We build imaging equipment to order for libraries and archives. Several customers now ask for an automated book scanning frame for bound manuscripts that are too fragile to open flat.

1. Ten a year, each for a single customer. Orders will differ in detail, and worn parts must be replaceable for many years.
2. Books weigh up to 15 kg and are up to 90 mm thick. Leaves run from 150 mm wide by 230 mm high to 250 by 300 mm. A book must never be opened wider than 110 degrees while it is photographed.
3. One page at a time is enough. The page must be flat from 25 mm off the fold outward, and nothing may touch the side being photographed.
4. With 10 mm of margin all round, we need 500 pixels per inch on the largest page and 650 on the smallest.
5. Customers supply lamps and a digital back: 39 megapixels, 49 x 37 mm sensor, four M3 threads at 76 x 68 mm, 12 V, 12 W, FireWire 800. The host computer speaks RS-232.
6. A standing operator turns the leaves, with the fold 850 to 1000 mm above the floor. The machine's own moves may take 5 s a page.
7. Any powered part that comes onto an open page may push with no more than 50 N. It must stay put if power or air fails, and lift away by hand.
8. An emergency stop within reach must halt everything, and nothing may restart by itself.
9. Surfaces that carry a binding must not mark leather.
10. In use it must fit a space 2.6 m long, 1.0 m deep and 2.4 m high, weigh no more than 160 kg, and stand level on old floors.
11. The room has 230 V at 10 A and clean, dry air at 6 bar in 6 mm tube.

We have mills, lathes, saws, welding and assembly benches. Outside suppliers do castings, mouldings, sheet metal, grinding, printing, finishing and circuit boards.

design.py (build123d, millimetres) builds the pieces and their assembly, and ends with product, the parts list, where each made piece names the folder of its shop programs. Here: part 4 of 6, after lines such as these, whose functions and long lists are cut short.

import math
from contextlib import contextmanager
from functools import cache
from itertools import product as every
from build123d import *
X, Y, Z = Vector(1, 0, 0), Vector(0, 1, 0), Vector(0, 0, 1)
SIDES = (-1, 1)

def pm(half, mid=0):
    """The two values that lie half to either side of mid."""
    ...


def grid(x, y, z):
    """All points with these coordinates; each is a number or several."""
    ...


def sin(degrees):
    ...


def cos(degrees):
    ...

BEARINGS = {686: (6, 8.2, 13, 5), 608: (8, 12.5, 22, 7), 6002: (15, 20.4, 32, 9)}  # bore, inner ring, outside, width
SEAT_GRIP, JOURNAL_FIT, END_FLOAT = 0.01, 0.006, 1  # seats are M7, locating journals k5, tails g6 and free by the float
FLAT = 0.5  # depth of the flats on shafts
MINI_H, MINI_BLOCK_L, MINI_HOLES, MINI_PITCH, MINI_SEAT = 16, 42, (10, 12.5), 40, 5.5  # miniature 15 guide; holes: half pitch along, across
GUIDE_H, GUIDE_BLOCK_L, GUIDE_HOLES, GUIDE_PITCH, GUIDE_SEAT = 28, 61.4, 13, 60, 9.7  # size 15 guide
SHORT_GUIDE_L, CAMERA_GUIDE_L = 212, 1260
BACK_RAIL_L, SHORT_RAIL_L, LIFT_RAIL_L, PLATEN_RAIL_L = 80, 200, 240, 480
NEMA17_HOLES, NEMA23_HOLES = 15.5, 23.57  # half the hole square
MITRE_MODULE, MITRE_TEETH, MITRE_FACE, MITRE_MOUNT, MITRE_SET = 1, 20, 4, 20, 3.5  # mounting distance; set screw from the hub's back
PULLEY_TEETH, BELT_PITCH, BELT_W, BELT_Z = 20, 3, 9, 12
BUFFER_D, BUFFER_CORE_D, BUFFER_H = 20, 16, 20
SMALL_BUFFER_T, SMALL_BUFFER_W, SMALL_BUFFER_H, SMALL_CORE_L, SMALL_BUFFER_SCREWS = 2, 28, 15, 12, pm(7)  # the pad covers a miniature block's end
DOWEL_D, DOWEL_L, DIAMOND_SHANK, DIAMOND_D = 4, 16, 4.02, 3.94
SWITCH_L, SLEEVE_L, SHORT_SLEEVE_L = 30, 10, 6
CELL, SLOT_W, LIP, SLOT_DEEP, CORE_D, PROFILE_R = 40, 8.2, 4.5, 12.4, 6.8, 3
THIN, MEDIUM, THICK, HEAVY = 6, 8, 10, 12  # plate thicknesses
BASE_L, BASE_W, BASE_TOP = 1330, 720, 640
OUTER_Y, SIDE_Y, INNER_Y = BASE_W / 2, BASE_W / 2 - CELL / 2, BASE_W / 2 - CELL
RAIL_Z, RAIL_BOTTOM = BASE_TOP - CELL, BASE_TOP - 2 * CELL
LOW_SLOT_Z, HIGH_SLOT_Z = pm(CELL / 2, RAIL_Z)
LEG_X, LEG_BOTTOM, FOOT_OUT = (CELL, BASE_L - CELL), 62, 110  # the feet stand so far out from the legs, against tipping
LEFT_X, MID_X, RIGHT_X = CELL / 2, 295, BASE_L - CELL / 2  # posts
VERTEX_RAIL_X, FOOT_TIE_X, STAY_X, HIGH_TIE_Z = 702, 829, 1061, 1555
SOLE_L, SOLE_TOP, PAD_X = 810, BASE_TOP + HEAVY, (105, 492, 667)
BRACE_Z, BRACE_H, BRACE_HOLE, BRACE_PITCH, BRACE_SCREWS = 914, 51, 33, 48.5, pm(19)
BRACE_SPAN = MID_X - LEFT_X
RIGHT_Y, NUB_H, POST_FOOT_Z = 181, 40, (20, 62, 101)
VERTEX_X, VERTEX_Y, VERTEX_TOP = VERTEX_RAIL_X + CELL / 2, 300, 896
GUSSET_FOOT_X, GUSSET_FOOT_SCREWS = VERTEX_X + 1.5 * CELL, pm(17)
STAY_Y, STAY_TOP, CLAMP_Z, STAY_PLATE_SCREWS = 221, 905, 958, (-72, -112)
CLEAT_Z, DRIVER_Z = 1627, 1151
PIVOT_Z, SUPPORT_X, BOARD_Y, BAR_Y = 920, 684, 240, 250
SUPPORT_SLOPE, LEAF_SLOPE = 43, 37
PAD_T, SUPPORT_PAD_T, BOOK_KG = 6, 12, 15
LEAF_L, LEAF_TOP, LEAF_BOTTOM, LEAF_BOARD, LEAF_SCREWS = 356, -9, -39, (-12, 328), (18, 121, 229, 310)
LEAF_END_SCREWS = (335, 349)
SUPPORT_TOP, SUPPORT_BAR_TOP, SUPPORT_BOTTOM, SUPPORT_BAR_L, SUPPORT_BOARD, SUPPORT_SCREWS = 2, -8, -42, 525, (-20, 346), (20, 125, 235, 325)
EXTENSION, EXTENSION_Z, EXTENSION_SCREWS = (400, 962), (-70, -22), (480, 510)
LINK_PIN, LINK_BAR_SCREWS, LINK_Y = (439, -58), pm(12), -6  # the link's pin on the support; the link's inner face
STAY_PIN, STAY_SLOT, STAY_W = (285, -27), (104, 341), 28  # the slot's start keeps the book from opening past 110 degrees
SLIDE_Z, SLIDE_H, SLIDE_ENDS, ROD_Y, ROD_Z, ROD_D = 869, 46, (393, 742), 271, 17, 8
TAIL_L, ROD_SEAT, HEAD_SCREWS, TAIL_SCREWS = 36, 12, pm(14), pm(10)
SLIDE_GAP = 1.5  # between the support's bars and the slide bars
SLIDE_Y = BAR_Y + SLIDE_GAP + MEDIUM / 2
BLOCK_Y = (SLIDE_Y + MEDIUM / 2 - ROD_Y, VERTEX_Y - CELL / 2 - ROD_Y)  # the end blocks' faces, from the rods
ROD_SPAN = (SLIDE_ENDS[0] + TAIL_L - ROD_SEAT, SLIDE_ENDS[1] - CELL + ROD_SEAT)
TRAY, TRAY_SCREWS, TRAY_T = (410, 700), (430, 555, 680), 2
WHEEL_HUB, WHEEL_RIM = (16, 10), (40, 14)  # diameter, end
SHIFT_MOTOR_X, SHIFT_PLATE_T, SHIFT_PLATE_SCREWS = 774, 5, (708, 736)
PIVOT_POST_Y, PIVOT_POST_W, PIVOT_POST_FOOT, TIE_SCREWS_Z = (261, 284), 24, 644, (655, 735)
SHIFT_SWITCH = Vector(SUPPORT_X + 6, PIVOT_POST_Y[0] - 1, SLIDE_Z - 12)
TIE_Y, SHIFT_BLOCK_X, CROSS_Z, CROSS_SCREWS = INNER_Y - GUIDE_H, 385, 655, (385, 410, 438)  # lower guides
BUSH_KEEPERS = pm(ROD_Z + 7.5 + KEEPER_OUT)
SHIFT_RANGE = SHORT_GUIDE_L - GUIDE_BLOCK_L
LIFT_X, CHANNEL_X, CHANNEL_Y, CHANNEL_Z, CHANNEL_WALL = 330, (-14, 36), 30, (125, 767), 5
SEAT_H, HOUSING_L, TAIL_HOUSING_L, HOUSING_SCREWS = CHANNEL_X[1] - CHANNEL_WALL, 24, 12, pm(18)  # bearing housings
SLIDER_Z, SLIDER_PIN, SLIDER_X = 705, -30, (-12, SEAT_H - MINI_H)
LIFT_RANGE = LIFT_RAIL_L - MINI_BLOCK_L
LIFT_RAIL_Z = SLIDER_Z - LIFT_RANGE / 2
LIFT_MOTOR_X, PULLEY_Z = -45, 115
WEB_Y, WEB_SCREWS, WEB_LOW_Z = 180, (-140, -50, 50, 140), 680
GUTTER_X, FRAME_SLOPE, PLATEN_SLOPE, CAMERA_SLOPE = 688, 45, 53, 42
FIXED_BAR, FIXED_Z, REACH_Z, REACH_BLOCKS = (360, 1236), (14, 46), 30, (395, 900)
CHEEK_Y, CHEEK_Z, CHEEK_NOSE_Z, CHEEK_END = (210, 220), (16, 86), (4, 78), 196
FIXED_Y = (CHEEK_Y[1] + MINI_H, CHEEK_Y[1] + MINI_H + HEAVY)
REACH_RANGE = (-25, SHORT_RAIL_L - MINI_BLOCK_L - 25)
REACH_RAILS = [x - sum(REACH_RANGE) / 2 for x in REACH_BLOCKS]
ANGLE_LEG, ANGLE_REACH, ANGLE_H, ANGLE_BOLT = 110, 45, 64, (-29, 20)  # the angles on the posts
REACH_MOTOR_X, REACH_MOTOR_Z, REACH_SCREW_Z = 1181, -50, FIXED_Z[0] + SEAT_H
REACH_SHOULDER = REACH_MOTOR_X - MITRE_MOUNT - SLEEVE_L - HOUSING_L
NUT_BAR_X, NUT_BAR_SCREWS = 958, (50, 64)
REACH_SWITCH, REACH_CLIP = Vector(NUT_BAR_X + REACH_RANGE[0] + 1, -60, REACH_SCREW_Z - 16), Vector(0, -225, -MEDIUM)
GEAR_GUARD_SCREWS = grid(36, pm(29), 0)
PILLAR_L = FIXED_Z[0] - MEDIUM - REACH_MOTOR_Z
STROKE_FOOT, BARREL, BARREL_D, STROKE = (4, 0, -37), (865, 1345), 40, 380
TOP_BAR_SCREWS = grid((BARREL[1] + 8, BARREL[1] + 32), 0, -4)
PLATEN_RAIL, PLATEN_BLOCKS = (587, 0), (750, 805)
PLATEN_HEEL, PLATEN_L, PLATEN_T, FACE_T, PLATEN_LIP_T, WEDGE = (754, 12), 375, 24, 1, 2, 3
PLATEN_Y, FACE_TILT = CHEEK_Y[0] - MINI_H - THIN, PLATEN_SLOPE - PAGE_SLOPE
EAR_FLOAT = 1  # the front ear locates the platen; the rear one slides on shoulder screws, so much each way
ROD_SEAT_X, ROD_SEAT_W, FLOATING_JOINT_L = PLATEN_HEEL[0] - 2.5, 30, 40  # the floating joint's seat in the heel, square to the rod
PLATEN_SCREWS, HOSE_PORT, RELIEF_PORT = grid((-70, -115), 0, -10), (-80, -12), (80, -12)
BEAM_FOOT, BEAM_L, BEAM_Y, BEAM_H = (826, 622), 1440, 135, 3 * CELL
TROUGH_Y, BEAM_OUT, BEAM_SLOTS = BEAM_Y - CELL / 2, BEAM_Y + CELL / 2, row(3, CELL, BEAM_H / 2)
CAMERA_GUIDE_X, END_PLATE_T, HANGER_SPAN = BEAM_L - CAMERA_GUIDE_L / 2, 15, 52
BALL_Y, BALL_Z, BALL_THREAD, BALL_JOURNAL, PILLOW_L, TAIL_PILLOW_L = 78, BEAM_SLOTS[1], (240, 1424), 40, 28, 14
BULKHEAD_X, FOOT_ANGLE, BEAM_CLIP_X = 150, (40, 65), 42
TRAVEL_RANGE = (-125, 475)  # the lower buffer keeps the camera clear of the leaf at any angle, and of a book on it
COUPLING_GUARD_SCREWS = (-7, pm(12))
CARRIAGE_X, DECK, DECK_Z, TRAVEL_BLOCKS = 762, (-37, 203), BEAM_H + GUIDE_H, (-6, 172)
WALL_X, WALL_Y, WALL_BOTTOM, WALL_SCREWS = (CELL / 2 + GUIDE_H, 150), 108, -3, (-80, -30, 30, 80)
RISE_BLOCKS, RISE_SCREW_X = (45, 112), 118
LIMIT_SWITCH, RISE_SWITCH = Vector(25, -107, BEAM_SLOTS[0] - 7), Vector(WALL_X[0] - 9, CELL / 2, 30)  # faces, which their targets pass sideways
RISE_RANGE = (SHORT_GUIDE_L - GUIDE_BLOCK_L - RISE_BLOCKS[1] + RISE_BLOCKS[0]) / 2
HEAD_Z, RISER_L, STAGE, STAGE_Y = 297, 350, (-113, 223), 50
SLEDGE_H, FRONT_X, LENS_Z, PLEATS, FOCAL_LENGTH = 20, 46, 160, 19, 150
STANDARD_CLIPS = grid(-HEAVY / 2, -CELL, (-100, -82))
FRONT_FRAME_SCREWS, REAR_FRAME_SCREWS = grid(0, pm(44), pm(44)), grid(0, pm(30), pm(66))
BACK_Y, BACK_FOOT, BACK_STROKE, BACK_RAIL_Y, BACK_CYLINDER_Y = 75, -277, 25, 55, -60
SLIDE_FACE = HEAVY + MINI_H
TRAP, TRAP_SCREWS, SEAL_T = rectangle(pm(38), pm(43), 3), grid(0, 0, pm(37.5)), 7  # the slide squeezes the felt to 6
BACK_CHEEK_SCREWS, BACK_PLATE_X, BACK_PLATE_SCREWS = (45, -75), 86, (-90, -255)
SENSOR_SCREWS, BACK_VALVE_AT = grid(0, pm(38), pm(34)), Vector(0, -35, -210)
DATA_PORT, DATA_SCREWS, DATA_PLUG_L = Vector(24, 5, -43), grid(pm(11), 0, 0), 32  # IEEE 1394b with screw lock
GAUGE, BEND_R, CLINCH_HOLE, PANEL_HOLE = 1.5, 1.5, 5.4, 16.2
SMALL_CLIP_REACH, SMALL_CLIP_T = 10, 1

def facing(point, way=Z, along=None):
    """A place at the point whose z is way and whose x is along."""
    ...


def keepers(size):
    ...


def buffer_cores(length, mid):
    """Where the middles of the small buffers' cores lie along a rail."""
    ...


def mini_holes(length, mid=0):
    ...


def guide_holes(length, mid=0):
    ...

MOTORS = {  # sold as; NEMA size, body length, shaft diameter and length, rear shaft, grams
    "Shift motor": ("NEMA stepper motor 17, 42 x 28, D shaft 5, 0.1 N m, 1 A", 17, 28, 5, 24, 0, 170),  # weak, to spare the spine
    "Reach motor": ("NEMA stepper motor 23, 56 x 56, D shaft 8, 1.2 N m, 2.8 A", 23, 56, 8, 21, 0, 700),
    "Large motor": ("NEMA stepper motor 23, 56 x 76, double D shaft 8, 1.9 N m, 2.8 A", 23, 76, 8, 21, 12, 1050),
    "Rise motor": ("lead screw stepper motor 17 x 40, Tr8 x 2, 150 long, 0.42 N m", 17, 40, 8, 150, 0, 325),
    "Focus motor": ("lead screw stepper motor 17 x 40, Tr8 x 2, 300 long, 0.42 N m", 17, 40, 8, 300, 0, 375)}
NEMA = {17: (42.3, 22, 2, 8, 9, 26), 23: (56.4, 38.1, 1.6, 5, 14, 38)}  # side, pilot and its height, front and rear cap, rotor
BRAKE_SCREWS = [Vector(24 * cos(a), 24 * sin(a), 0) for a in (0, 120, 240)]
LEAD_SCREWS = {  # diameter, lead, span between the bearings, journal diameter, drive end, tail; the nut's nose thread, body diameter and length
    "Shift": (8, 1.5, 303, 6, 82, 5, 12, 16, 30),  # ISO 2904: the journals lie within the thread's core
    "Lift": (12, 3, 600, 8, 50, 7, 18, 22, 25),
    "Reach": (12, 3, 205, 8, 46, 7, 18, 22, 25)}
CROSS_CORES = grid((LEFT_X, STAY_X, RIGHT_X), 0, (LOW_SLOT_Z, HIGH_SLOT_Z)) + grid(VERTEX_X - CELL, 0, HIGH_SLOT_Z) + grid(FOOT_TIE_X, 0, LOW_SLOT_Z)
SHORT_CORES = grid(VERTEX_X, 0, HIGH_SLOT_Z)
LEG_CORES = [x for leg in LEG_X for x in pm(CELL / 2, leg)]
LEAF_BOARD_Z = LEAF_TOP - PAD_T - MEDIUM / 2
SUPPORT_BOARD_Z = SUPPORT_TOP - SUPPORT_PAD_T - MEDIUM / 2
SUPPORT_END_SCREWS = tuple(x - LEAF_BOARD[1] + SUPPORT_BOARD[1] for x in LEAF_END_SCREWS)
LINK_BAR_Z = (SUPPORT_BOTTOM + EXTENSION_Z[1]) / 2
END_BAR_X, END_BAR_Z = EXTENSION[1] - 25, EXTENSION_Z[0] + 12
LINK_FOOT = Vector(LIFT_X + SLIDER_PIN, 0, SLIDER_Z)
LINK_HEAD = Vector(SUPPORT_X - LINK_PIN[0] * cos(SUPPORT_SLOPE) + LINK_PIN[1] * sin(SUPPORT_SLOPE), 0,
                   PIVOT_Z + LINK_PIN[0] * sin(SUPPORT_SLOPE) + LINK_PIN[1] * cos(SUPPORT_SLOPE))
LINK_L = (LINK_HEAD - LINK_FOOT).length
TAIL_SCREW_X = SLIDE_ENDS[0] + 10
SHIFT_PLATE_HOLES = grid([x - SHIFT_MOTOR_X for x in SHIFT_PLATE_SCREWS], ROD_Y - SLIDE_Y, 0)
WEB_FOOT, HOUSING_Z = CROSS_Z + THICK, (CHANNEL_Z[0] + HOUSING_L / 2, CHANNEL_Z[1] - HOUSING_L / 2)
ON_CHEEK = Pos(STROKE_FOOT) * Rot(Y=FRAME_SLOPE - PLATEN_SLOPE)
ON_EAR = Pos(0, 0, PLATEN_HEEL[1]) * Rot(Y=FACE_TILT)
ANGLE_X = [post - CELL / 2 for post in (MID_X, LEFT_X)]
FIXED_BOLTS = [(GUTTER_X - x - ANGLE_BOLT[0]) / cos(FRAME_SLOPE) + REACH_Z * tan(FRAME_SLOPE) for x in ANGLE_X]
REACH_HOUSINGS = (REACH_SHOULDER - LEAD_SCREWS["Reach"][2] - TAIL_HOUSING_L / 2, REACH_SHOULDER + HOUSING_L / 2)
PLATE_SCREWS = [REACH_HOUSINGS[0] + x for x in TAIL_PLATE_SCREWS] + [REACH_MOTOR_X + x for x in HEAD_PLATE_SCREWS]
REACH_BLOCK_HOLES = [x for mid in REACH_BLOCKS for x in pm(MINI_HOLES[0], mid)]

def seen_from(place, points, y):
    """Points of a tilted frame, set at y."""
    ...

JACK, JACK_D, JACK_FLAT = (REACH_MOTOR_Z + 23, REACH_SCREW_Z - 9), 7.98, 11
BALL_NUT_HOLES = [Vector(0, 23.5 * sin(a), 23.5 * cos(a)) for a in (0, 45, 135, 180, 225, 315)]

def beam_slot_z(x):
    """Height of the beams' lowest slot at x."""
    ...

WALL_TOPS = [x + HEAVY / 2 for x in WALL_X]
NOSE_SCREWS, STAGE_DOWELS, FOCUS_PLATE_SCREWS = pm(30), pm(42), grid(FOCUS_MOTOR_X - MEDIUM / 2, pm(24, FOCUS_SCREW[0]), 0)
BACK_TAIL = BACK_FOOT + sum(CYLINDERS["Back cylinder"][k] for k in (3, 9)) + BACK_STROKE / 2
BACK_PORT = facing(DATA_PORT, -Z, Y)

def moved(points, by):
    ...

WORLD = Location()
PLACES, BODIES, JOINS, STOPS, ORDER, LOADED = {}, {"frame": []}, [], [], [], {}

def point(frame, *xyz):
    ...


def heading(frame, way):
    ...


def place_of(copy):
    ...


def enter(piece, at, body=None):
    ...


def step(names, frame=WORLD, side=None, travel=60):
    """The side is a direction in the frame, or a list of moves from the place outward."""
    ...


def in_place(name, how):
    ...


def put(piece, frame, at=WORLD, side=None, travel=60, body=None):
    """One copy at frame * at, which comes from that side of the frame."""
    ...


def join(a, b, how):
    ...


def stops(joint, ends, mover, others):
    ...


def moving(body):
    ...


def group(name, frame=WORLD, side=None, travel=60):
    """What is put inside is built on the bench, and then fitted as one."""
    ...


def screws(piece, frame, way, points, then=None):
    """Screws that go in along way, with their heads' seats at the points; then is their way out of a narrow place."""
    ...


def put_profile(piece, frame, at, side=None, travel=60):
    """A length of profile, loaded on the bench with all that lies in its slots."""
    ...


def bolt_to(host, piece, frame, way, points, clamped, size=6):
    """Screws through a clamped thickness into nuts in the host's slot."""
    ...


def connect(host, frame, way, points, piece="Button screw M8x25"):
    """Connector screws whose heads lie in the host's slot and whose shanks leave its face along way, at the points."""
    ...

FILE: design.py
def bearings(size, count, housing, at, way, body):
    """Ball bearings pressed along way into the housing's seat. Two screw heads keep a locating pair in, and its inner rings,
    which are returned, are pressed on the shaft; a single bearing lets the shaft's tail slide."""
    mouth, width, rings = place_of(housing) * facing(at, way), BEARINGS[size][3], []
    for k in reversed(range(count)):
        place = mouth * Pos(0, 0, k * width)
        outer, inner = step([enter(f"Bearing {size} outer ring", place), enter(f"Bearing {size} inner ring", place, body)], mouth, -Z, 2 * width + 5)
        join(outer, housing, "press")
        rings.append(inner)
    if count == 2:
        screws("Keeper screw", mouth, Z, keepers(size))
    return rings if count == 2 else []


def bush(frame, at, way, housing):
    return join(put("Flanged bush", frame, facing(at, -way), -way, 10), housing, "press")


def home_switch(frame, at, way, nut_at):
    """The switch's face lies at the point and its lead leaves along way; a nut locks it."""
    seat = frame * facing(at, way)
    put("Home switch", seat, WORLD, Z, nut_at + 3)
    put("Thin nut M8", seat, Pos(0, 0, nut_at), Z, SWITCH_L + 2 - nut_at)


def cable_clip(size, seat, screw="Button screw M4x8"):
    put(f"Cable clip {size}", seat, WORLD, Z, 10)
    screws(screw, seat, -Z, grid(0, 0, SMALL_CLIP_T))


def data_plug(port):
    put("Data plug", port, WORLD, Z, 10)
    screws("Cap screw M3x16", port, -Z, moved(DATA_SCREWS, Z * 12))


def motor(name, frame, at, side, rotor_body, travel=60, turn=0):
    return step([enter(f"{name} caps", frame * at), enter(f"{name} stator", frame * at), enter(f"{name} rotor", frame * at * Rot(Z=turn), rotor_body)], frame, side, travel)


def set_screws(place, body, seats):
    """Set screws (shaft diameter, z) that bear on flats facing the hub's x; they go in with thread lock."""
    step([enter("Set screw M3x5", place * facing((d / 2 - FLAT + 5, 0, z), X), body) for d, z in seats], place, X, 8)


def hub(piece, frame, at, side, body, seats, travel=60):
    """A gear, wheel or coupling with its set screws."""
    put(piece, frame, at, side, travel, body)
    set_screws(frame * at, body, seats)


def build_base():
    """Rails, legs and the short posts; gives the profiles that other groups are bolted to."""
    rails = {-1: put_profile("Long rail", WORLD, facing((0, -SIDE_Y, RAIL_Z), X, Z))}
    cross = {x: put_profile("Cross rail", WORLD, facing((x, -INNER_Y, RAIL_Z), Y, Z), Y) for x in (LEFT_X, STAY_X, RIGHT_X)}
    cross[VERTEX_RAIL_X] = put_profile("Vertex rail", WORLD, facing((VERTEX_RAIL_X, -INNER_Y, HIGH_SLOT_Z), Y), Y)
    cross[FOOT_TIE_X] = put_profile("Cross tie", WORLD, facing((FOOT_TIE_X, -INNER_Y, LOW_SLOT_Z), Y), Y)
    rails[1] = put_profile("Long rail", WORLD, facing((0, SIDE_Y, RAIL_Z), X, Z), Y)
    legs, vertex = {}, {}
    for side in SIDES:
        connect(rails[side], Pos(Y * side * INNER_Y), Y * -side, CROSS_CORES)
        connect(rails[side], Pos(Y * side * INNER_Y), Y * -side, SHORT_CORES, "Button screw M8x16")
        connect(rails[side], WORLD, -Z, grid(LEG_CORES, side * SIDE_Y, RAIL_BOTTOM))
        for x, inward in zip(LEG_X, (1, -1)):
            foot = Pos(x, side * SIDE_Y, LEG_BOTTOM)
            legs[x, side] = put_profile("Leg", foot, WORLD, -Z)
            outward = foot * facing((0, 0, 0), Z, X * side)  # its y points away from the stand
            put("Foot plate", outward, WORLD, -Z)
            screws("Flat screw M8x30", foot, Z, grid(pm(CELL / 2), 0, -HEAVY))
            with group(f"foot under {legs[x, side]}", foot, -Z):
                put("Levelling foot", outward, Pos(0, FOOT_OUT, -LEG_BOTTOM))
                put("Thin nut M12", outward, facing((0, FOOT_OUT, -HEAVY), -Z), Z, 35)
            corner = facing((x + inward * CELL, side * SIDE_Y, RAIL_BOTTOM), -Z, X * inward)
            put("Leg gusset", corner, WORLD, Y)
            bolt_to(rails[side], "Button screw M6x16", corner, -Z, grid(CELL, 0, THIN), THIN)
            bolt_to(legs[x, side], "Button screw M6x16", corner, -X, grid(THIN, 0, CELL), THIN)
        vertex[side] = put_profile("Vertex post", WORLD, Pos(VERTEX_X, side * VERTEX_Y, BASE_TOP), Z)
        connect(cross[VERTEX_RAIL_X], WORLD, Z, grid(VERTEX_X, side * VERTEX_Y, BASE_TOP))
        post = put_profile("Stay post", WORLD, Pos(STAY_X, side * STAY_Y, BASE_TOP), Z)
        connect(cross[STAY_X], WORLD, Z, grid(STAY_X, side * STAY_Y, BASE_TOP))
        plate = Pos(STAY_X, side * (STAY_Y + CELL / 2 + THICK / 2), CLAMP_Z)
        put("Stay plate", plate, WORLD, Y * side)
        screws("Cap screw M8x30", plate, Y * side, grid(0, -side * THICK / 2, 0))
        bolt_to(post, "Button screw M6x20", plate, Y * -side, grid(0, side * THICK / 2, STAY_PLATE_SCREWS), THICK)
    return rails, cross, legs, vertex

def build_left_posts(rails, vertex):
    posts = {}
    with group("left posts", WORLD, Z, 1300):
        for side in SIDES:
            sole = Pos(0, side * SIDE_Y, BASE_TOP)
            with group(f"{'front' if side < 0 else 'rear'} post pair", WORLD, Y if side > 0 else None):
                put("Sole bar", sole)
                for x, piece in ((LEFT_X, "Left post"), (MID_X, "Medium post")):
                    posts[x, side] = put_profile(piece, sole, Pos(x, 0, HEAVY), Z)
                screws("Flat screw M8x30", sole, Z, grid((LEFT_X, MID_X), 0, 0))
                corner = sole * Pos(CELL, 0, HEAVY)
                put("Post gusset", corner, WORLD, Y)
                screws("Button screw M6x16", corner, -Z, grid(CELL / 2, 0, THIN))
                bolt_to(posts[LEFT_X, side], "Button screw M6x16", corner, -X, grid(THIN, 0, CELL / 2), THIN)
                put("Brace", WORLD, facing((LEFT_X + BRACE_SPAN / 2, side * OUTER_Y, BRACE_Z), Z * side), Y * side)
                for x in (LEFT_X, MID_X):
                    bolt_to(posts[x, side], "Button screw M6x16", WORLD, Y * -side, grid(x, side * (OUTER_Y + THIN), [BRACE_Z + z for z in BRACE_SCREWS]), THIN)
                connect(posts[LEFT_X, side], WORLD, Y * -side, grid(LEFT_X, side * INNER_Y, HIGH_TIE_Z))
            if side < 0:
                put("Cross tie", WORLD, facing((LEFT_X, -INNER_Y, HIGH_TIE_Z), Y), Y)
    for side in SIDES:
        step([enter("Clamp pad", Pos(x, side * SIDE_Y, SOLE_TOP)) for x in PAD_X], WORLD, Z, 20)
        bolt_to(rails[side], "Cap screw M6x30", WORLD, -Z, grid(PAD_X, side * SIDE_Y, SOLE_TOP + MEDIUM), HEAVY + MEDIUM)
        foot = Pos(GUSSET_FOOT_X, side * SIDE_Y, SOLE_TOP) * Rot(Z=90 - 90 * side)
        put("Gusset foot", foot, WORLD, Z, 20)
        screws("Button screw M6x16", foot, -Z, grid(GUSSET_FOOT_SCREWS, 0, THIN))
        corner = Pos(VERTEX_X + CELL / 2, side * VERTEX_Y, SOLE_TOP + THIN)
        put("Leg gusset", corner, WORLD, X)
        screws("Button screw M6x12", corner, -Z, grid(CELL, 0, THIN))
        bolt_to(vertex[side], "Button screw M6x16", corner, -X, grid(THIN, 0, CELL), THIN)
    cleat = Pos(LEFT_X, -OUTER_Y, CLEAT_Z)
    put("Cleat", cleat, WORLD, -Y)
    bolt_to(posts[LEFT_X, -1], "Button screw M6x16", cleat, Y, grid(0, -THIN, pm(20)), THIN)
    holder = Pos(LEFT_X, -INNER_Y, DRIVER_Z)
    put("Tool holder", holder, WORLD, Y)
    bolt_to(posts[LEFT_X, -1], "Button screw M6x16", holder, -Y, grid(0, THIN, HEAVY / 2), THIN)
    put("Hex driver", holder, Pos(28, 10, 0), -Z, 100)
    put("Thumb screw", holder, facing((41, 10, HEAVY / 2), X), X, 12)
    return posts


def leaning_left(x, z, slope):
    """x up the slope toward the left, z square to it, y toward the viewer."""
    return facing((x, 0, z), Vector(sin(slope), 0, cos(slope)), Vector(-cos(slope), 0, sin(slope)))


def leaning_right(x, z, slope):
    return Pos(x, 0, z) * Rot(Y=-slope)


def from_to(a, b):
    """At a, with x toward b and y along Y."""
    along = (b - a).normalized()
    return facing(a, along.cross(Y), along)


SUPPORT, LEAF = leaning_left(SUPPORT_X, PIVOT_Z, SUPPORT_SLOPE), leaning_right(VERTEX_X, PIVOT_Z, LEAF_SLOPE)
STAY = from_to(Vector(point(LEAF, STAY_PIN[0], 0, STAY_PIN[1])), Vector(STAY_X, 0, CLAMP_Z))
LIFT = Pos(LIFT_X, 0, 0)
HOUSINGS = (("Bearing housing", HOUSING_L, 2), ("Tail housing", TAIL_HOUSING_L, 1))  # piece, length, bearings


def build_lower_guides(rails):
    for side in SIDES:
        seat = facing((SHIFT_BLOCK_X - SHIFT_RANGE / 2, side * INNER_Y, HIGH_SLOT_Z), Y * -side)
        put("Guide rail 212", seat, WORLD, Z)
        bolt_to(rails[side], "Cap screw M4x20", seat, -Z, grid(guide_holes(SHORT_GUIDE_L), 0, GUIDE_SEAT), GUIDE_SEAT, 4)
        guide = put("Guide block", seat, Pos(SHIFT_RANGE / 2, 0, 0), X, 70, "cradle")
        stops("shift", (SHIFT_RANGE, 0), guide, buffers(rails[side], seat, grid(pm((SHORT_GUIDE_L + BUFFER_D) / 2), 0, 0)))
        with moving("cradle"):
            tie = Pos(SHIFT_BLOCK_X, side * (TIE_Y - MEDIUM / 2), HIGH_SLOT_Z)
            put("Tie bar", tie, WORLD, Z, 100)
            screws("Cap screw M4x12", tie, Y * side, grid(pm(GUIDE_HOLES), -side * MEDIUM / 2, pm(GUIDE_HOLES)))


def build_slide(vertex):
    head_x, tail_x, shoulder = SLIDE_ENDS[1] - CELL, SLIDE_ENDS[0] + TAIL_L, SLIDE_ENDS[1] - 2 * BEARINGS[686][3]
    for side in SIDES:
        driven, outward = side < 0, Rot(X=90 - 90 * side)
        line = Pos(0, side * ROD_Y, SLIDE_Z)
        with group(f"{'front' if driven else 'rear'} slide", WORLD, Y * -side):
            head = put("Head block", line, Pos(head_x, 0, 0) * outward)
            if driven:
                rings = bearings(686, 2, head, (CELL, 0, 0), -X, "shift screw")
                screw = put("Shift screw", line, facing((shoulder, 0, 0), -X, Z), -X, 130, "shift screw")
            step([enter("Guide rod", line * facing((ROD_SPAN[0], 0, z), X)) for z in pm(ROD_Z)], WORLD, -X, 320)
            with moving("cradle"), group(f"{'front' if driven else 'rear'} pivot post", WORLD, -X, 300):
                post = put("Pivot post", line, Pos(SUPPORT_X, 0, 0) * Rot(Z=90 - 90 * side))
                step([enter("Ball bush", line * facing((SUPPORT_X - PIVOT_POST_W / 2, 0, z), X)) for z in pm(ROD_Z)], line, X * -side, 30)
                for end in SIDES:
                    screws("Keeper screw", line, X * -end, grid(SUPPORT_X + end * PIVOT_POST_W / 2, 0, BUSH_KEEPERS))
                for y, way in zip(PIVOT_POST_Y, (side, -side)):
                    bush(WORLD, (SUPPORT_X, side * y, PIVOT_Z), Y * way, post)
                if driven:
                    put("Shift nut", line, facing((SUPPORT_X - PIVOT_POST_W / 2, 0, 0), -X), -X, 20)
            with group(f"{'front' if driven else 'rear'} tail", WORLD, -X, 20):
                tail = put("Tail block", line, Pos(tail_x, 0, 0) * outward)
                if driven:
                    for inner in rings + bearings(686, 1, tail, (0, 0, 0), -X, "shift screw"):
                        join(inner, screw, "press")
            put("Slide bar", WORLD, Pos(0, side * SLIDE_Y, SLIDE_Z), Y * -side)
            screws("Cap screw M5x30", line, Y * -side, grid(TAIL_SCREW_X, side * BLOCK_Y[1], TAIL_SCREWS))
        seats = grid(VERTEX_X, side * (BAR_Y + SLIDE_GAP), [SLIDE_Z + z for z in HEAD_SCREWS])
        bolt_to(vertex[side], "Flat screw M6x40", WORLD, Y * side, seats, VERTEX_Y - CELL / 2 - BAR_Y - SLIDE_GAP)
        with moving("cradle"):
            screws("Cap screw M6x20", WORLD, Y * -side, grid(SUPPORT_X, side * TIE_Y, TIE_SCREWS_Z))

    under = Pos(0, 0, SLIDE_Z - SLIDE_H / 2)
    put("Tray", under, WORLD, -Z)
    screws("Button screw M4x8", under, Z, grid(TRAY_SCREWS, pm(SLIDE_Y), -TRAY_T))
    home_switch(WORLD, SHIFT_SWITCH, -Y, SHIFT_SWITCH.Y - BAR_Y - SLIDE_GAP)

    line = Pos(0, -ROD_Y, SLIDE_Z)
    put("Sleeve 6", line, facing((SLIDE_ENDS[1], 0, 0), X), X, 80, "shift screw")
    put("Lock nut 6", line, facing((SLIDE_ENDS[1] + SHORT_SLEEVE_L, 0, 0), X), X, 80, "shift screw")
    hub("Mitre gear 6", line, facing((SHIFT_MOTOR_X - MITRE_MOUNT, 0, 0), X, Z), X, "shift screw", [(6, MITRE_SET)], 70)
    hub("Hand wheel", line, facing((shoulder + LEAD_SCREWS["Shift"][4] - WHEEL_RIM[1], 0, 0), X, Z), X, "shift screw", [(6, 4)])
    flange = under * Pos(SHIFT_MOTOR_X, -ROD_Y, -SHIFT_PLATE_T)
    with group("shift drive", WORLD, -Z):
        put("Shift motor plate", flange)
        half_tooth = 180 / MITRE_TEETH
        motor("Shift motor", flange, WORLD, -Z, "shift rotor", turn=half_tooth)
        screws("Cap screw M3x8", flange, -Z, grid(pm(NEMA17_HOLES), pm(NEMA17_HOLES), SHIFT_PLATE_T))
        hub("Mitre gear 5", line, Pos(SHIFT_MOTOR_X, 0, -MITRE_MOUNT) * Rot(Z=half_tooth), Z, "shift rotor", [(5, MITRE_SET)])
    screws("Cap screw M4x12", flange, Z, SHIFT_PLATE_HOLES)


def buffers(host, seat, points):
    """Buffers that stand along the seat's z, each clamped to the host's slot through its core."""
    names = [step([enter("Buffer", seat * Pos(p)), enter("Buffer core", seat * Pos(p))], seat, Z, 15)[0] for p in points]
    bolt_to(host, "Flat screw M6x30", seat, -Z, moved(points, Z * BUFFER_H), BUFFER_H)
    return names


def small_buffers(seat, length):
    """A padded stop at each end of the miniature rail that lies on the seat."""
    names, middle = [], buffer_cores(length, 0)[1]
    for end in (seat * Rot(Z=180), seat):
        with group(f"small buffer {len(PLACES.get('Small buffer', [])) + 1}", end, Z, 20):
            core = put("Small buffer core", end, Pos(middle, 0, 0))
            names.append(join(put("Small buffer", end, Pos(length / 2, 0, 0), -X, 10), core, "glue"))
        screws("Flat screw M4x20", end, -Z, grid(middle, SMALL_BUFFER_SCREWS, SMALL_BUFFER_H))
    return names


def build_lift():
    back, (bottom, top) = CHANNEL_X[1], CHANNEL_Z
    with moving("cradle"):
        with group("lift column", WORLD, Z, 900):
            put("Lift channel", LIFT)
            seat = LIFT * facing((SEAT_H, 0, LIFT_RAIL_Z), -X, Z)
            put("Miniature rail 240", seat, WORLD, Z)
            screws("Cap screw M3x10", seat, -Z, grid(mini_holes(LIFT_RAIL_L), 0, MINI_SEAT))
            guide = put("Miniature block", seat, Pos(LIFT_RANGE / 2, 0, 0), X, 90, "lift slider")
            stops("lift", (-LIFT_RANGE, 0), guide, small_buffers(seat, LIFT_RAIL_L))
            with group("lift screw set", WORLD, -X):
                screw = put("Lift screw", LIFT, Pos(0, 0, bottom + HOUSING_L), body="lift screw")
                with moving("lift slider"):
                    put("Lift nut", LIFT, facing((0, 0, SLIDER_Z - 20), -Z), Z, 100)
                    put("Lift slider", LIFT, Pos(0, 0, SLIDER_Z), Z, 80)
                for (piece, length, count), z, side in zip(HOUSINGS, HOUSING_Z, (-Z, Z)):
                    with group(f"lift housing at {z:.0f}", WORLD, side):
                        housing = put(piece, LIFT, facing((0, 0, z), -side))
                        for inner in bearings(608, count, housing, (0, 0, length / 2), -Z, "lift screw"):
                            join(inner, screw, "press")
            with moving("lift slider"):
                screws("Cap screw M3x30", LIFT, X, grid(SLIDER_X[0], pm(MINI_HOLES[1]), pm(MINI_HOLES[0], SLIDER_Z)))
            screws("Cap screw M5x16", LIFT, -X, grid(back, HOUSING_SCREWS, HOUSING_Z[0]))
            put("Column web", LIFT, Pos(back, 0, WEB_FOOT), X)
            screws("Cap screw M5x25", LIFT, -X, grid(back + MEDIUM, HOUSING_SCREWS, HOUSING_Z[1]))
            screws("Cap screw M5x14", LIFT, -X, grid(back + MEDIUM, pm(20), WEB_LOW_Z))
            put("Cross plate", LIFT, Pos(0, 0, CROSS_Z), X)
            screws("Cap screw M4x20", LIFT, Z, grid(back + MEDIUM / 2, WEB_SCREWS, CROSS_Z))
            home_switch(LIFT, (0, 19, SLIDER_Z + 14), Y, CHANNEL_Y - 19)
            plate = LIFT * Pos(0, 0, bottom)
            put("Sleeve 8", plate, WORLD, -Z, 40, "lift screw")
            put("Lock nut 8", plate, Rot(X=180), -Z, 40, "lift screw")
            put("Lift motor plate", plate, WORLD, -Z)
            screws("Flat screw M5x20", plate, Z, grid(2, HOUSING_SCREWS, -MEDIUM))
            motor("Large motor", plate, facing((LIFT_MOTOR_X, 0, 0), -Z, -X), Z, "lift rotor")
            screws("Cap screw M4x12", plate, -Z, grid(pm(NEMA23_HOLES, LIFT_MOTOR_X), pm(NEMA23_HOLES), NEMA[23][3]))
            wheels = {"lift screw": LIFT * facing((0, 0, PULLEY_Z), -Z), "lift rotor": LIFT * facing((LIFT_MOTOR_X, 0, PULLEY_Z), -Z, -X)}
            with group("belt drive", WORLD, -Z, 25):
                step([enter("Pulley", at, body) for body, at in wheels.items()])
                in_place(enter("Belt", LIFT * Pos(0, 0, PULLEY_Z - BELT_Z)), "wound")  # the endless belt is looped over the loose pulleys
            for body, at in wheels.items():
                set_screws(at, body, [(8, 3)])
            put("Belt guard", plate, Pos(0, 0, -MEDIUM), -Z)
            screws("Cap screw M4x10", plate, Z, grid(LIFT_MOTOR_X / 2 - 8, pm(22), -MEDIUM - 4))
        screws("Cap screw M4x20", WORLD, -Z, grid(CROSS_SCREWS, pm(TIE_Y - MEDIUM / 2), WEB_FOOT))


def build_support():
    with moving("support"):
        with group("left support", WORLD, Z, 500):
            board_name = put("Support board", SUPPORT, Pos(0, 0, SUPPORT_BOARD_Z))
            join(put("Support pad", SUPPORT, Pos(0, 0, SUPPORT_TOP - SUPPORT_PAD_T), Z), board_name, "glue")
            put("Edge bar", SUPPORT, Pos(SUPPORT_BOARD[1], 0, SUPPORT_BOARD_Z), X)
            for side in SIDES:
                put("Support bar", SUPPORT, Pos(0, side * (BOARD_Y + THICK / 2), 0), Y * side)
                screws("Flat screw M4x20", SUPPORT, Y * -side, grid(SUPPORT_SCREWS + SUPPORT_END_SCREWS, side * BAR_Y, SUPPORT_BOARD_Z))
                put("Extension bar", SUPPORT, Pos(0, side * (BOARD_Y - THICK / 2), 0), -Z)
                screws("Button screw M6x20", SUPPORT, Y * side, grid(EXTENSION_SCREWS, side * (BOARD_Y - THICK), LINK_BAR_Z))
            for x, z, screw, y in ((LINK_PIN[0], LINK_BAR_Z, "Flat screw M6x30", BAR_Y), (END_BAR_X, END_BAR_Z, "Button screw M6x20", BOARD_Y)):
                bar = SUPPORT * Pos(x, 0, z)
                put("Support cross bar", bar, WORLD, -Z)
                for side in SIDES:
                    screws(screw, bar, Y * -side, grid(LINK_BAR_SCREWS, side * y, 0))
            put("Link lug", SUPPORT, Pos(LINK_PIN[0], 0, LINK_PIN[1]), -Z)
            screws("Cap screw M5x30", SUPPORT, -Z, grid(pm(14, LINK_PIN[0]), 0, EXTENSION_Z[1]))
        put("Sleeve 8", SUPPORT, facing((0, -BAR_Y, 0), -Y), Vector(heading(SUPPORT.inverse(), Z)), 40)
        for side, length in zip(SIDES, (35, 40)):  # the front pivot locates the support, the rear one floats
            put(f"Shoulder screw 8x{length}", SUPPORT, facing((0, side * (BAR_Y + length), 0), Y * side), Y * side)
    link = Pos(0, LINK_Y, 0) * from_to(LINK_FOOT, LINK_HEAD)
    with moving("link"), group("link", WORLD, -Y, 10):
        name = put("Lift link", link)
        for x in (0, LINK_L):
            bush(link, (x, 0, 0), -Y, name)
    for pin, body in ((LINK_FOOT, "lift slider"), (LINK_HEAD, "support")):
        put("Shoulder screw 8x8", WORLD, facing(pin - Y * (THICK / 2 + 8), -Y), -Y, 25, body)


def build_leaf():
    with moving("leaf"):
        with group("right leaf", LEAF, X, 60):
            board_name = put("Leaf board", LEAF, Pos(0, 0, LEAF_BOARD_Z))
            join(put("Leaf pad", LEAF, Pos(0, 0, LEAF_TOP - PAD_T), Z), board_name, "glue")
            put("Edge bar", LEAF, Pos(LEAF_BOARD[1], 0, LEAF_BOARD_Z), X)
            for side in SIDES:
                put("Leaf bar", LEAF, Pos(0, side * (BOARD_Y + THICK / 2), 0), Y * side)
                screws("Flat screw M4x20", LEAF, Y * -side, grid(LEAF_SCREWS + LEAF_END_SCREWS, side * BAR_Y, LEAF_BOARD_Z))
        for side in SIDES:
            put("Shoulder screw 8x70", LEAF, facing((0, side * (BAR_Y + 70), 0), Y * side), Y * side, 90)
    for side, body in zip(SIDES, ("front stay", "rear stay")):
        with moving(body), group(body, WORLD, Y * side):
            name = put("Stay", STAY, Pos(0, side * (BAR_Y + 1 + THIN / 2), 0) * Rot(X=90 + 90 * side))
            bush(STAY, (0, side * (BAR_Y + 1), 0), Y * side, name)
        put("Shoulder screw 8x8", STAY, facing((0, side * (BAR_Y + 8), 0), Y * side), Y * side, 25, "leaf")
        put("Clamp knob", WORLD, facing((STAY_X, side * (BAR_Y + 1 + THIN), CLAMP_Z), Y * side), Y * side, 25, body.replace("stay", "knob"))


def build_nubs():
    for side in SIDES:
        nub = Pos(VERTEX_X, side * VERTEX_Y, PIVOT_Z)
        with group(f"{'front' if side < 0 else 'rear'} pivot nub", WORLD, Z):
            name = put("Pivot nub", nub)
            for end in SIDES:
                bush(nub, (0, end * 19, 0), Y * -end, name)
        step([enter("Cap screw M8x20", nub * Pos(0, 0, VERTEX_TOP - PIVOT_Z + THIN))], WORLD, Z, 70)


INCLINE = leaning_left(GUTTER_X, PIVOT_Z, FRAME_SLOPE)
STROKE_LINE = INCLINE * ON_CHEEK
REACH_CLIP_SEAT = INCLINE * Pos(REACH_MOTOR_X, 0, FIXED_Z[0]) * facing(REACH_CLIP, -Z, Y)
PLATEN = STROKE_LINE * Pos(PLATEN_HEEL[0], 0, 0) * ON_EAR
CYLINDER = STROKE_LINE * facing((BARREL[1], 0, 0), -X, Z)
PORTS_X = (BARREL[0] + 16, BARREL[1] - 16)
REED_X = (BARREL[0] + 50, BARREL[1] - 50)


def hose_end(port):
    join(*[put(piece, port, WORLD, Z, 20) for piece in ("Hose tail", "Hose clip")], "clamp")


def build_platen():
    with moving("platen"), group("platen", STROKE_LINE, -X, 700):
        body = put("Platen body", PLATEN)
        join(put("Platen face", PLATEN, WORLD, Z), body, "glue")
        join(put("Platen lip", PLATEN, Pos(-PLATEN_L, 0, 0), -X), body, "glue")
        hose_end(PLATEN * facing((0, *HOSE_PORT), X))
        put("Relief valve", PLATEN, facing((0, *RELIEF_PORT), X), X, 20)
        put("Floating joint", STROKE_LINE, facing((ROD_SEAT_X, 0, 0), X), X)
        for side in SIDES:
            with group(f"platen ear {side:+}", STROKE_LINE, Y * side):
                put("Platen ear", STROKE_LINE, Pos(PLATEN_HEEL[0], side * (PLATEN_Y + THIN / 2), 0))
                for x in PLATEN_BLOCKS:
                    seat = STROKE_LINE * facing((x, side * CHEEK_Y[0], PLATEN_RAIL[1]), Y * -side)
                    put("Miniature block", seat, WORLD, -Z)
                    screws("Flat screw M3x10", seat, -Z, grid(pm(MINI_HOLES[0]), pm(MINI_HOLES[1]), MINI_H + THIN))
        screws("Cap screw M4x16", PLATEN, -Y, seen_from(WORLD, PLATEN_SCREWS, PLATEN_Y + THIN))
        step([enter("Shoulder screw 5x8", PLATEN * facing(at, -Y)) for at in seen_from(WORLD, PLATEN_SCREWS, -PLATEN_Y - THIN - EAR_FLOAT)], PLATEN, -Y, 20)


def build_platen_frame():
    with moving("platen frame"), group("platen frame"):
        put("Nut bar", INCLINE, Pos(NUT_BAR_X, 0, REACH_SCREW_Z))
        screw, _ = step([enter("Reach screw", INCLINE * facing((REACH_SHOULDER, 0, REACH_SCREW_Z), -X, Z), "reach screw"),
                         enter("Reach nut", INCLINE * facing((NUT_BAR_X + 7.5, 0, REACH_SCREW_Z), X))], INCLINE, X, 80)
        for side in SIDES:
            put("Cheek", INCLINE, Pos(0, side * sum(CHEEK_Y) / 2, 0), Y * side)
            if side < 0:
                put("Top bar", STROKE_LINE, Pos(BARREL[1], 0, 0), Y)
            screws("Flat screw M5x20", INCLINE, Y * -side, grid(NUT_BAR_X, side * CHEEK_Y[1], NUT_BAR_SCREWS) + seen_from(ON_CHEEK, TOP_BAR_SCREWS, side * CHEEK_Y[1]))
            seat = STROKE_LINE * facing((PLATEN_RAIL[0], side * CHEEK_Y[0], PLATEN_RAIL[1]), Y * -side)
            put("Miniature rail 480", seat, WORLD, Z)
            screws("Cap screw M3x10", seat, -Z, grid(mini_holes(PLATEN_RAIL_L), 0, MINI_SEAT))
            for mid, x in zip(REACH_RAILS, REACH_BLOCKS):
                seat = INCLINE * facing((mid, side * CHEEK_Y[1], REACH_Z), Y * side)
                put("Miniature rail 200", seat, WORLD, Z)
                screws("Cap screw M3x10", seat, -Z, grid(mini_holes(SHORT_RAIL_L), 0, MINI_SEAT))
                guide = put("Miniature block", seat, Pos(x - mid, 0, 0), X, 80, "frame")
            ends = small_buffers(seat, SHORT_RAIL_L)
        stops("reach", REACH_RANGE, guide, ends[::-1])
        with group("platen cylinder", STROKE_LINE, -X, 30):
            barrel, rod = step([enter("Platen cylinder", CYLINDER), enter("Platen cylinder rod", CYLINDER, "platen")])
            for x, side in zip(REED_X, (-X, X)):
                join(put("Reed switch", STROKE_LINE, facing((x, 0, 0), X, Y), side, 180), barrel, "clamp")
            step([enter("Throttle", STROKE_LINE * facing((x, 0, BARREL_D / 2), Z, -X)) for x in PORTS_X], STROKE_LINE, Z, 10)
            put("Thin nut M10", STROKE_LINE, facing((ROD_SEAT_X + FLOATING_JOINT_L, 0, 0), X), -X, 30, "platen")
        build_platen()
        stops("platen", (0, STROKE), rod, (barrel, barrel))
    return screw


def build_incline(posts):
    under = INCLINE * Pos(0, 0, FIXED_Z[0])
    head = under * Pos(REACH_MOTOR_X, 0, 0)
    angles = []
    for side in SIDES:
        for post, x, bolt in zip((MID_X, LEFT_X), ANGLE_X, FIXED_BOLTS):
            angle = Pos(x, side * FIXED_Y[1], point(INCLINE, bolt, 0, REACH_Z)[2] - ANGLE_BOLT[1])
            put("Post angle", angle, Rot(X=90 - 90 * side), -X, 10)
            bolt_to(posts[post, side], "Button screw M6x16", angle, X, grid(-THIN, side * (SIDE_Y - FIXED_Y[1]), pm(16)), THIN)
            angles.append((angle, side))
    with group("incline", INCLINE, Z, 500):
        screw = build_platen_frame()
        for (piece, length, count), x, side in zip(reversed(HOUSINGS), REACH_HOUSINGS, (-X, X)):
            with group(f"reach housing at {x:.0f}", INCLINE, side, 12 if side.X < 0 else 50):
                housing = put(piece, INCLINE, facing((x, 0, REACH_SCREW_Z), -side, -Z))
                for inner in bearings(608, count, housing, (0, 0, length / 2), -Z, "reach screw"):
                    join(inner, screw, "press")
        for piece, x in (("Sleeve 8", HOUSING_L - SLEEVE_L), ("Lock nut 8", HOUSING_L)):
            put(piece, INCLINE, facing((REACH_SHOULDER + x, 0, REACH_SCREW_Z), X), X, 40, "reach screw")
        hub("Mitre gear 8", INCLINE, facing((REACH_MOTOR_X - MITRE_MOUNT, 0, REACH_SCREW_Z), X, Z), X, "reach screw", [(8, MITRE_SET)], 20)
        for side in SIDES:
            put("Fixed bar", INCLINE, Pos(0, side * sum(FIXED_Y) / 2, 0), Y * side)
            screws("Cap screw M3x16", INCLINE, Y * -side, grid(REACH_BLOCK_HOLES, side * FIXED_Y[1], pm(MINI_HOLES[1], REACH_Z)))
        put("Tail plate", under, Pos(REACH_HOUSINGS[0], 0, 0), -Z)
        home_switch(INCLINE, REACH_SWITCH, -Z, REACH_SWITCH.Z - FIXED_Z[0] + MEDIUM)
        with group("reach drive", INCLINE, -Z):
            bush(head, (0, 0, 0), -Z, put("Head plate", head))
            axis = INCLINE * Pos(REACH_MOTOR_X, 0, 0) * Rot(Z=180 / MITRE_TEETH)
            put("Jack shaft", axis, Pos(0, 0, JACK[0]), Z, 60, "reach rotor")
            put("Sleeve 8", axis, Pos(0, 0, REACH_SCREW_Z - MITRE_MOUNT - SLEEVE_L), Z, 30, "reach rotor")
            hub("Mitre gear 8", axis, Pos(0, 0, REACH_SCREW_Z - MITRE_MOUNT), Z, "reach rotor", [(8, MITRE_SET)])
            corners = grid(pm(NEMA23_HOLES), pm(NEMA23_HOLES), 0)
            step([enter("Motor pillar", head * Pos(p - Z * (MEDIUM + PILLAR_L))) for p in corners], head, -Z)
            screws("Cap screw M4x16", head, -Z, corners)
            hub("Reach coupling", axis, Pos(0, 0, REACH_MOTOR_Z + 9.5), -Z, "reach rotor", [(8, 4), (8, 21)])
            motor("Reach motor", INCLINE, Pos(REACH_MOTOR_X, 0, REACH_MOTOR_Z), -Z, "reach rotor", turn=180 / MITRE_TEETH)
            screws("Cap screw M4x12", INCLINE * Pos(REACH_MOTOR_X, 0, REACH_MOTOR_Z - NEMA[23][3]), Z, corners)
        screws("Cap screw M5x20", under, Z, grid(PLATE_SCREWS, pm(sum(FIXED_Y) / 2), -MEDIUM))
        screws("Flat screw M5x20", under, Z, grid(REACH_HOUSINGS, HOUSING_SCREWS, -MEDIUM))
        put("Gear guard", head, WORLD, X)
        screws("Cap screw M4x10", head, -Z, moved(GEAR_GUARD_SCREWS, Z * 4))
        cable_clip(6, REACH_CLIP_SEAT)
    for angle, side in angles:
        screws("Button screw M8x16", angle, Y * -side, grid(ANGLE_BOLT[0], side * THIN, ANGLE_BOLT[1]))


RAIL = leaning_right(*BEAM_FOOT, CAMERA_SLOPE)
CARRIAGE = RAIL * Pos(CARRIAGE_X, 0, 0)
HEAD = CARRIAGE * Pos(0, 0, HEAD_Z)
BACK = HEAD * Pos(STAGE[1], 0, LENS_Z)
BALL_AXIS = RAIL * Pos(0, BALL_Y, BALL_Z)
BEAM_CLIP_SEAT = RAIL * facing((BEAM_CLIP_X, -BEAM_OUT, BEAM_SLOTS[2]), -Y, -Z)
STANDARD_CLIP_SEATS = [HEAD * Pos(FRONT_X, 0, LENS_Z) * facing(at, -Y, Z) for at in STANDARD_CLIPS]
DATA_SEAT = BACK * Pos(SLIDE_FACE + HEAVY, 0, -BACK_STROKE / 2) * BACK_PORT


def home_target(host, seat):
    put("Home target", seat, WORLD, Z, 10)
    bolt_to(host, "Button screw M6x25", seat, -Z, grid(0, 0, 15), 15)


def build_travel_drive(beam):
    start, end = BALL_THREAD
    pillows = (start - PILLOW_L / 2, end + END_FLOAT + TAIL_PILLOW_L / 2)
    flange = BALL_AXIS * Pos(CARRIAGE_X + WALL_X[0] + HEAVY, 0, 0)
    with group("travel screw set", RAIL, -Y):
        screw, _ = step([enter("Ball screw", BALL_AXIS * facing((start, 0, 0), X, Z), "travel screw"), enter("Ball nut", flange, "carriage")])
        with moving("carriage"):
            walls = put("Nut wall", CARRIAGE, Pos(WALL_X[0], 0, 0), -X, 700),
            screws("Cap screw M6x20", flange * Pos(10, 0, 0), -X, BALL_NUT_HOLES)
            home_switch(CARRIAGE, RISE_SWITCH, X, WALL_X[0] + HEAVY - RISE_SWITCH.X)
            walls += put("Rear wall", CARRIAGE, Pos(WALL_X[1], 0, 0), X, 550),
        for piece, length, count, x, side in (("Pillow block", PILLOW_L, 2, pillows[0], -X), ("Tail pillow block", TAIL_PILLOW_L, 1, pillows[1], X)):
            with group(f"pillow block at {x:.0f}", RAIL, side, 70):
                housing = put(piece, BALL_AXIS, facing((x, 0, 0), -side, Y))
                for inner in bearings(6002, count, housing, (0, 0, length / 2), -Z, "travel screw"):
                    join(inner, screw, "press")
        put("Sleeve 15", BALL_AXIS, facing((start - PILLOW_L, 0, 0), X), -X, 50, "travel screw")
        put("Lock nut", BALL_AXIS, facing((start - PILLOW_L, 0, 0), -X), -X, 40, "travel screw")
        hub("Travel coupling", BALL_AXIS, facing((BULKHEAD_X + 12, 0, 0), X, Z), -X, "travel screw", [(8, 4), (12, 26)])
    bolt_to(beam, "Cap screw M6x20", BALL_AXIS, Y, grid(pillows, TROUGH_Y - BALL_Y - THICK, pm(CELL)), THICK)
    put("Bulkhead", RAIL, Pos(BULKHEAD_X, 0, 0), -Y, 25)
    face = BALL_AXIS * facing((BULKHEAD_X, 0, 0), X, Z)
    motor("Large motor", face, WORLD, -Z, "travel screw")
    screws("Cap screw M4x16", face, Z, grid(pm(NEMA23_HOLES), pm(NEMA23_HOLES), -NEMA[23][3]))
    rear = face * facing((0, 0, -MOTORS["Large motor"][2]), -Z)
    step([enter("Brake body", rear), enter("Brake rotor", rear, "travel screw")], rear, Z, 20)
    screws("Cap screw M3x35", rear * Pos(0, 0, 29), -Z, BRAKE_SCREWS)
    guard = BALL_AXIS * facing((pillows[0], -24, 0), -Y)
    put("Coupling guard", guard, WORLD, Z)
    screws("Button screw M4x8", guard, -Z, grid(*COUPLING_GUARD_SCREWS, GAUGE))
    return walls

def build_camera_rail(cross):
    """The rail is lowered between standing posts and angles; their drilled holes set its slope."""
    beams = {}
    feet = {side: Pos(FOOT_TIE_X, side * BEAM_OUT, RAIL_Z) * Rot(Z=90 - 90 * side) for side in SIDES}
    hangers = {side: Pos(RIGHT_X, side * (BEAM_OUT + THIN / 2), beam_slot_z(RIGHT_X)) for side in SIDES}
    for side in SIDES:
        put("Foot angle", feet[side], WORLD, Z, 20)
        bolt_to(cross[FOOT_TIE_X], "Button screw M6x16", feet[side], -Z, grid(0, 25, THIN), THIN)
        nub = Pos(RIGHT_X, side * RIGHT_Y, BASE_TOP)
        put("Post nub", nub, WORLD, Z)
        bolt_to(cross[RIGHT_X], "Cap screw M8x20", nub, -Z, grid(0, 0, THICK), THICK, 8)
        post = put_profile("Right post", nub, Pos(0, 0, NUB_H), Y * side)
        for face in SIDES:
            put("Post foot plate", nub, Pos(0, face * (CELL + THIN) / 2, 0), Y * face, 20)
            screws("Button screw M8x16", nub, Y * -face, grid(0, face * (CELL / 2 + THIN), POST_FOOT_Z[0]))
            bolt_to(post, "Button screw M6x16", nub, Y * -face, grid(0, face * (CELL / 2 + THIN), POST_FOOT_Z[1:]), THIN)
    with group("camera rail", WORLD, Z, 1400):
        beams[1] = put_profile("Camera beam", RAIL, facing((0, BEAM_Y, BEAM_H / 2), X, Z))
        walls = build_travel_drive(beams[1])
        with group("near beam", RAIL, -Y):
            beams[-1] = put_profile("Camera beam", RAIL, facing((0, -BEAM_Y, BEAM_H / 2), X, Z))
            low, high = CARRIAGE_X + WALL_X[0] + TRAVEL_RANGE[0], CARRIAGE_X + WALL_X[1] + HEAVY + TRAVEL_RANGE[1]
            ends = buffers(beams[-1], RAIL * facing((0, -TROUGH_Y, BALL_Z), Y), grid((low - BUFFER_D / 2, high + BUFFER_D / 2), 0, 0))
            home_target(beams[-1], CARRIAGE * facing((LIMIT_SWITCH.X + TRAVEL_RANGE[0] + 1, -TROUGH_Y, BEAM_SLOTS[0]), Y))  # the switch is still on at the buffer
        for at, wall, buffer in zip(TRAVEL_RANGE, walls, ends):
            stops("travel", [at], wall, [buffer])
        for side in SIDES:
            connect(beams[side], RAIL, Y * -side, grid(BULKHEAD_X + HEAVY / 2, side * TROUGH_Y, BEAM_SLOTS[::2]))
            seat = RAIL * Pos(CAMERA_GUIDE_X, side * BEAM_Y, BEAM_H)
            put("Guide rail 1260", seat, WORLD, Z)
            bolt_to(beams[side], "Cap screw M4x20", seat, -Z, grid(guide_holes(CAMERA_GUIDE_L)[::2], 0, GUIDE_SEAT), GUIDE_SEAT, 4)
            for x in TRAVEL_BLOCKS:
                put("Guide block", CARRIAGE, Pos(x, side * BEAM_Y, BEAM_H), X, 720, "carriage")
        for end in (RAIL * Rot(Z=180), RAIL * Pos(BEAM_L, 0, 0)):
            put("Beam end plate", end, WORLD, X)
            screws("Flat screw M8x30", end, -X, grid(END_PLATE_T, pm(BEAM_Y), BEAM_SLOTS[1:]))
        build_carriage()
        for side, hanger in hangers.items():
            put("Hanger plate", hanger, WORLD, Y * side, 20)
            bolt_to(beams[side], "Button screw M6x16", hanger * Rot(Y=-CAMERA_SLOPE), Y * -side, grid(pm(HANGER_SPAN), side * THIN / 2, 0), THIN)
    for side, hanger in hangers.items():
        put("Thick washer", hanger, facing((0, side * (CELL + THIN / 2), 0), Y * side), Y * side, 10)
        bolt_to(beams[side], "Button screw M8x60", hanger, Y * -side, grid(0, side * (CELL + THIN / 2 + 4), 0), CELL + THIN + 4, 8)
        bolt_to(beams[side], "Button screw M6x16", feet[side], -Y, grid(0, THIN, beam_slot_z(FOOT_TIE_X) - RAIL_Z), THIN)
    return beams


def build_carriage():
    deck, under = CARRIAGE * Pos(0, 0, DECK_Z), CARRIAGE * Pos(0, 0, WALL_BOTTOM)
    with moving("head"), group("riser", CARRIAGE, -X, 20):
        riser = put_profile("Riser", HEAD, facing((0, 0, -RISER_L), Z, Y))
        seat = CARRIAGE * facing((CELL / 2, -CELL / 2, sum(RISE_BLOCKS) / 2), X, Z)
        put("Guide rail 212", seat, WORLD, Z)
        bolt_to(riser, "Cap screw M4x20", seat, -Z, grid(guide_holes(SHORT_GUIDE_L), 0, GUIDE_SEAT), GUIDE_SEAT, 4)
        guides = [put("Guide block", seat, Pos(z - sum(RISE_BLOCKS) / 2, 0, 0), X, 190, "carriage") for z in RISE_BLOCKS]
        for at, guide, buffer in zip((RISE_RANGE, -RISE_RANGE), guides, buffers(riser, seat, grid(pm((SHORT_GUIDE_L + BUFFER_D) / 2), 0, 0))):
            stops("rise", [at], guide, [buffer])
        home_target(riser, CARRIAGE * facing((CELL / 2, RISE_SWITCH.Y, RISE_SWITCH.Z + RISE_RANGE), X))
    with moving("carriage"):
        screws("Cap screw M4x16", CARRIAGE, -X, grid(WALL_X[0] + HEAVY, pm(GUIDE_HOLES, -CELL / 2), [z for mid in RISE_BLOCKS for z in pm(GUIDE_HOLES, mid)]), then=Z * 150)
        put("Deck", deck, WORLD, Z, 170)
        screws("Cap screw M4x12", deck, -Z, [at + d for at in grid(TRAVEL_BLOCKS, pm(BEAM_Y), MEDIUM) for d in grid(pm(GUIDE_HOLES), pm(GUIDE_HOLES), 0)])
        screws("Flat screw M5x20", deck, -Z, grid(WALL_TOPS, WALL_SCREWS, MEDIUM))
        step([enter("Under plate", under), enter("Keeper plate", under)], under, -Z, 70)
        screws("Flat screw M5x20", under, Z, grid(WALL_TOPS, WALL_SCREWS, -MEDIUM))
        home_switch(CARRIAGE, LIMIT_SWITCH, -Z, LIMIT_SWITCH.Z - WALL_BOTTOM + MEDIUM)


def screw_motor(name, frame, at, nut_at, side, screw_body, nut_body, travel):
    """A lead screw stepper with its nut, whose barrel points away from the motor."""
    motor(name, frame, at, side, screw_body, travel).append(enter(f"{name} nut", frame * at * Pos(0, 0, nut_at), nut_body))


def build_back():
    slide = BACK * Pos(SLIDE_FACE, 0, -BACK_STROKE / 2)
    pins = zip(("Dowel 4x16", "Diamond pin 4x16"), grid(STAGE[1] - DOWEL_L / 2, STAGE_DOWELS, THICK / 2))
    for dowel in step([enter(name, HEAD * facing(at, X)) for name, at in pins], HEAD, X, 20):
        join(dowel, "Stage-1", "press")
    with group("camera back", BACK, X):
        put("Rear standard", BACK)
        join(put("Light trap", BACK, Pos(HEAVY, 0, 0), X), put("Light seal", BACK, Pos(HEAVY + THICK, 0, 0), X), "glue")
        screws("Cap screw M4x20", BACK, X, TRAP_SCREWS)
        seats = [BACK * facing((HEAVY, y, 0), X, Z) for y in pm(BACK_RAIL_Y)]
        for seat in seats:
            put("Miniature rail 80", seat, WORLD, Z)
            screws("Cap screw M3x10", seat, -Z, grid(mini_holes(BACK_RAIL_L), 0, MINI_SEAT))
        with moving("back"), group("sliding back", BACK, Z, 220):
            put("Back slide", slide)
            for seat in seats:
                put("Miniature block", seat, Pos(-BACK_STROKE / 2, 0, 0), -Z)
                screws("Cap screw M3x16", seat, -Z, grid(pm(MINI_HOLES[0], -BACK_STROKE / 2), pm(MINI_HOLES[1]), MINI_H + HEAVY))
            put("Digital back", slide, Pos(HEAVY, 0, 0), X)
            screws("Flat screw M3x16", slide, X, SENSOR_SCREWS)
            data_plug(DATA_SEAT)
        put("Back valve", BACK, Pos(BACK_VALVE_AT), -X)
        screws("Cap screw M3x30", BACK * Pos(BACK_VALVE_AT), X, grid(-20, 0, pm(12)))
        axis = BACK * facing((SLIDE_FACE + HEAVY / 2, BACK_CYLINDER_Y, BACK_FOOT), Z, Y)
        with group("back cylinder", BACK, -Z):
            barrel, rod = step([enter("Back cylinder", axis), enter("Back cylinder rod", axis, "back")])
            step([enter("Small throttle", axis * facing((9, 0, z), X, Z)) for z in (7, 70)], axis, X, 10)
            put("Thin nut M6", slide, facing((HEAVY / 2, BACK_CYLINDER_Y, BACK_TAIL), -Z), Z, 30, "back")
            put("Cylinder bar", BACK, Pos(0, 0, BACK_FOOT), -Z)
        stops("back shift", (0, BACK_STROKE), rod, (barrel, barrel))
        put("Back plate", BACK, Pos(BACK_PLATE_X, 0, 0), X)
        screws("Cap screw M4x16", BACK, Z, grid(BACK_PLATE_X, pm(60), BACK_FOOT - MEDIUM))
        for side in SIDES:
            cheek = BACK * Pos(0, side * (BACK_Y + THIN / 2), 0)
            put("Back cheek", cheek, WORLD, Y * side)
            screws("Cap screw M4x16", cheek, Y * -side, grid(HEAVY / 2, side * THIN / 2, BACK_CHEEK_SCREWS) + grid(BACK_PLATE_X, side * THIN / 2, BACK_PLATE_SCREWS))
    screws("Cap screw M5x25", BACK, -X, grid(HEAVY, NOSE_SCREWS, THICK / 2 - LENS_Z))
    screws("Cap screw M3x16", BACK, -X, moved(REAR_FRAME_SCREWS, X * HEAVY))
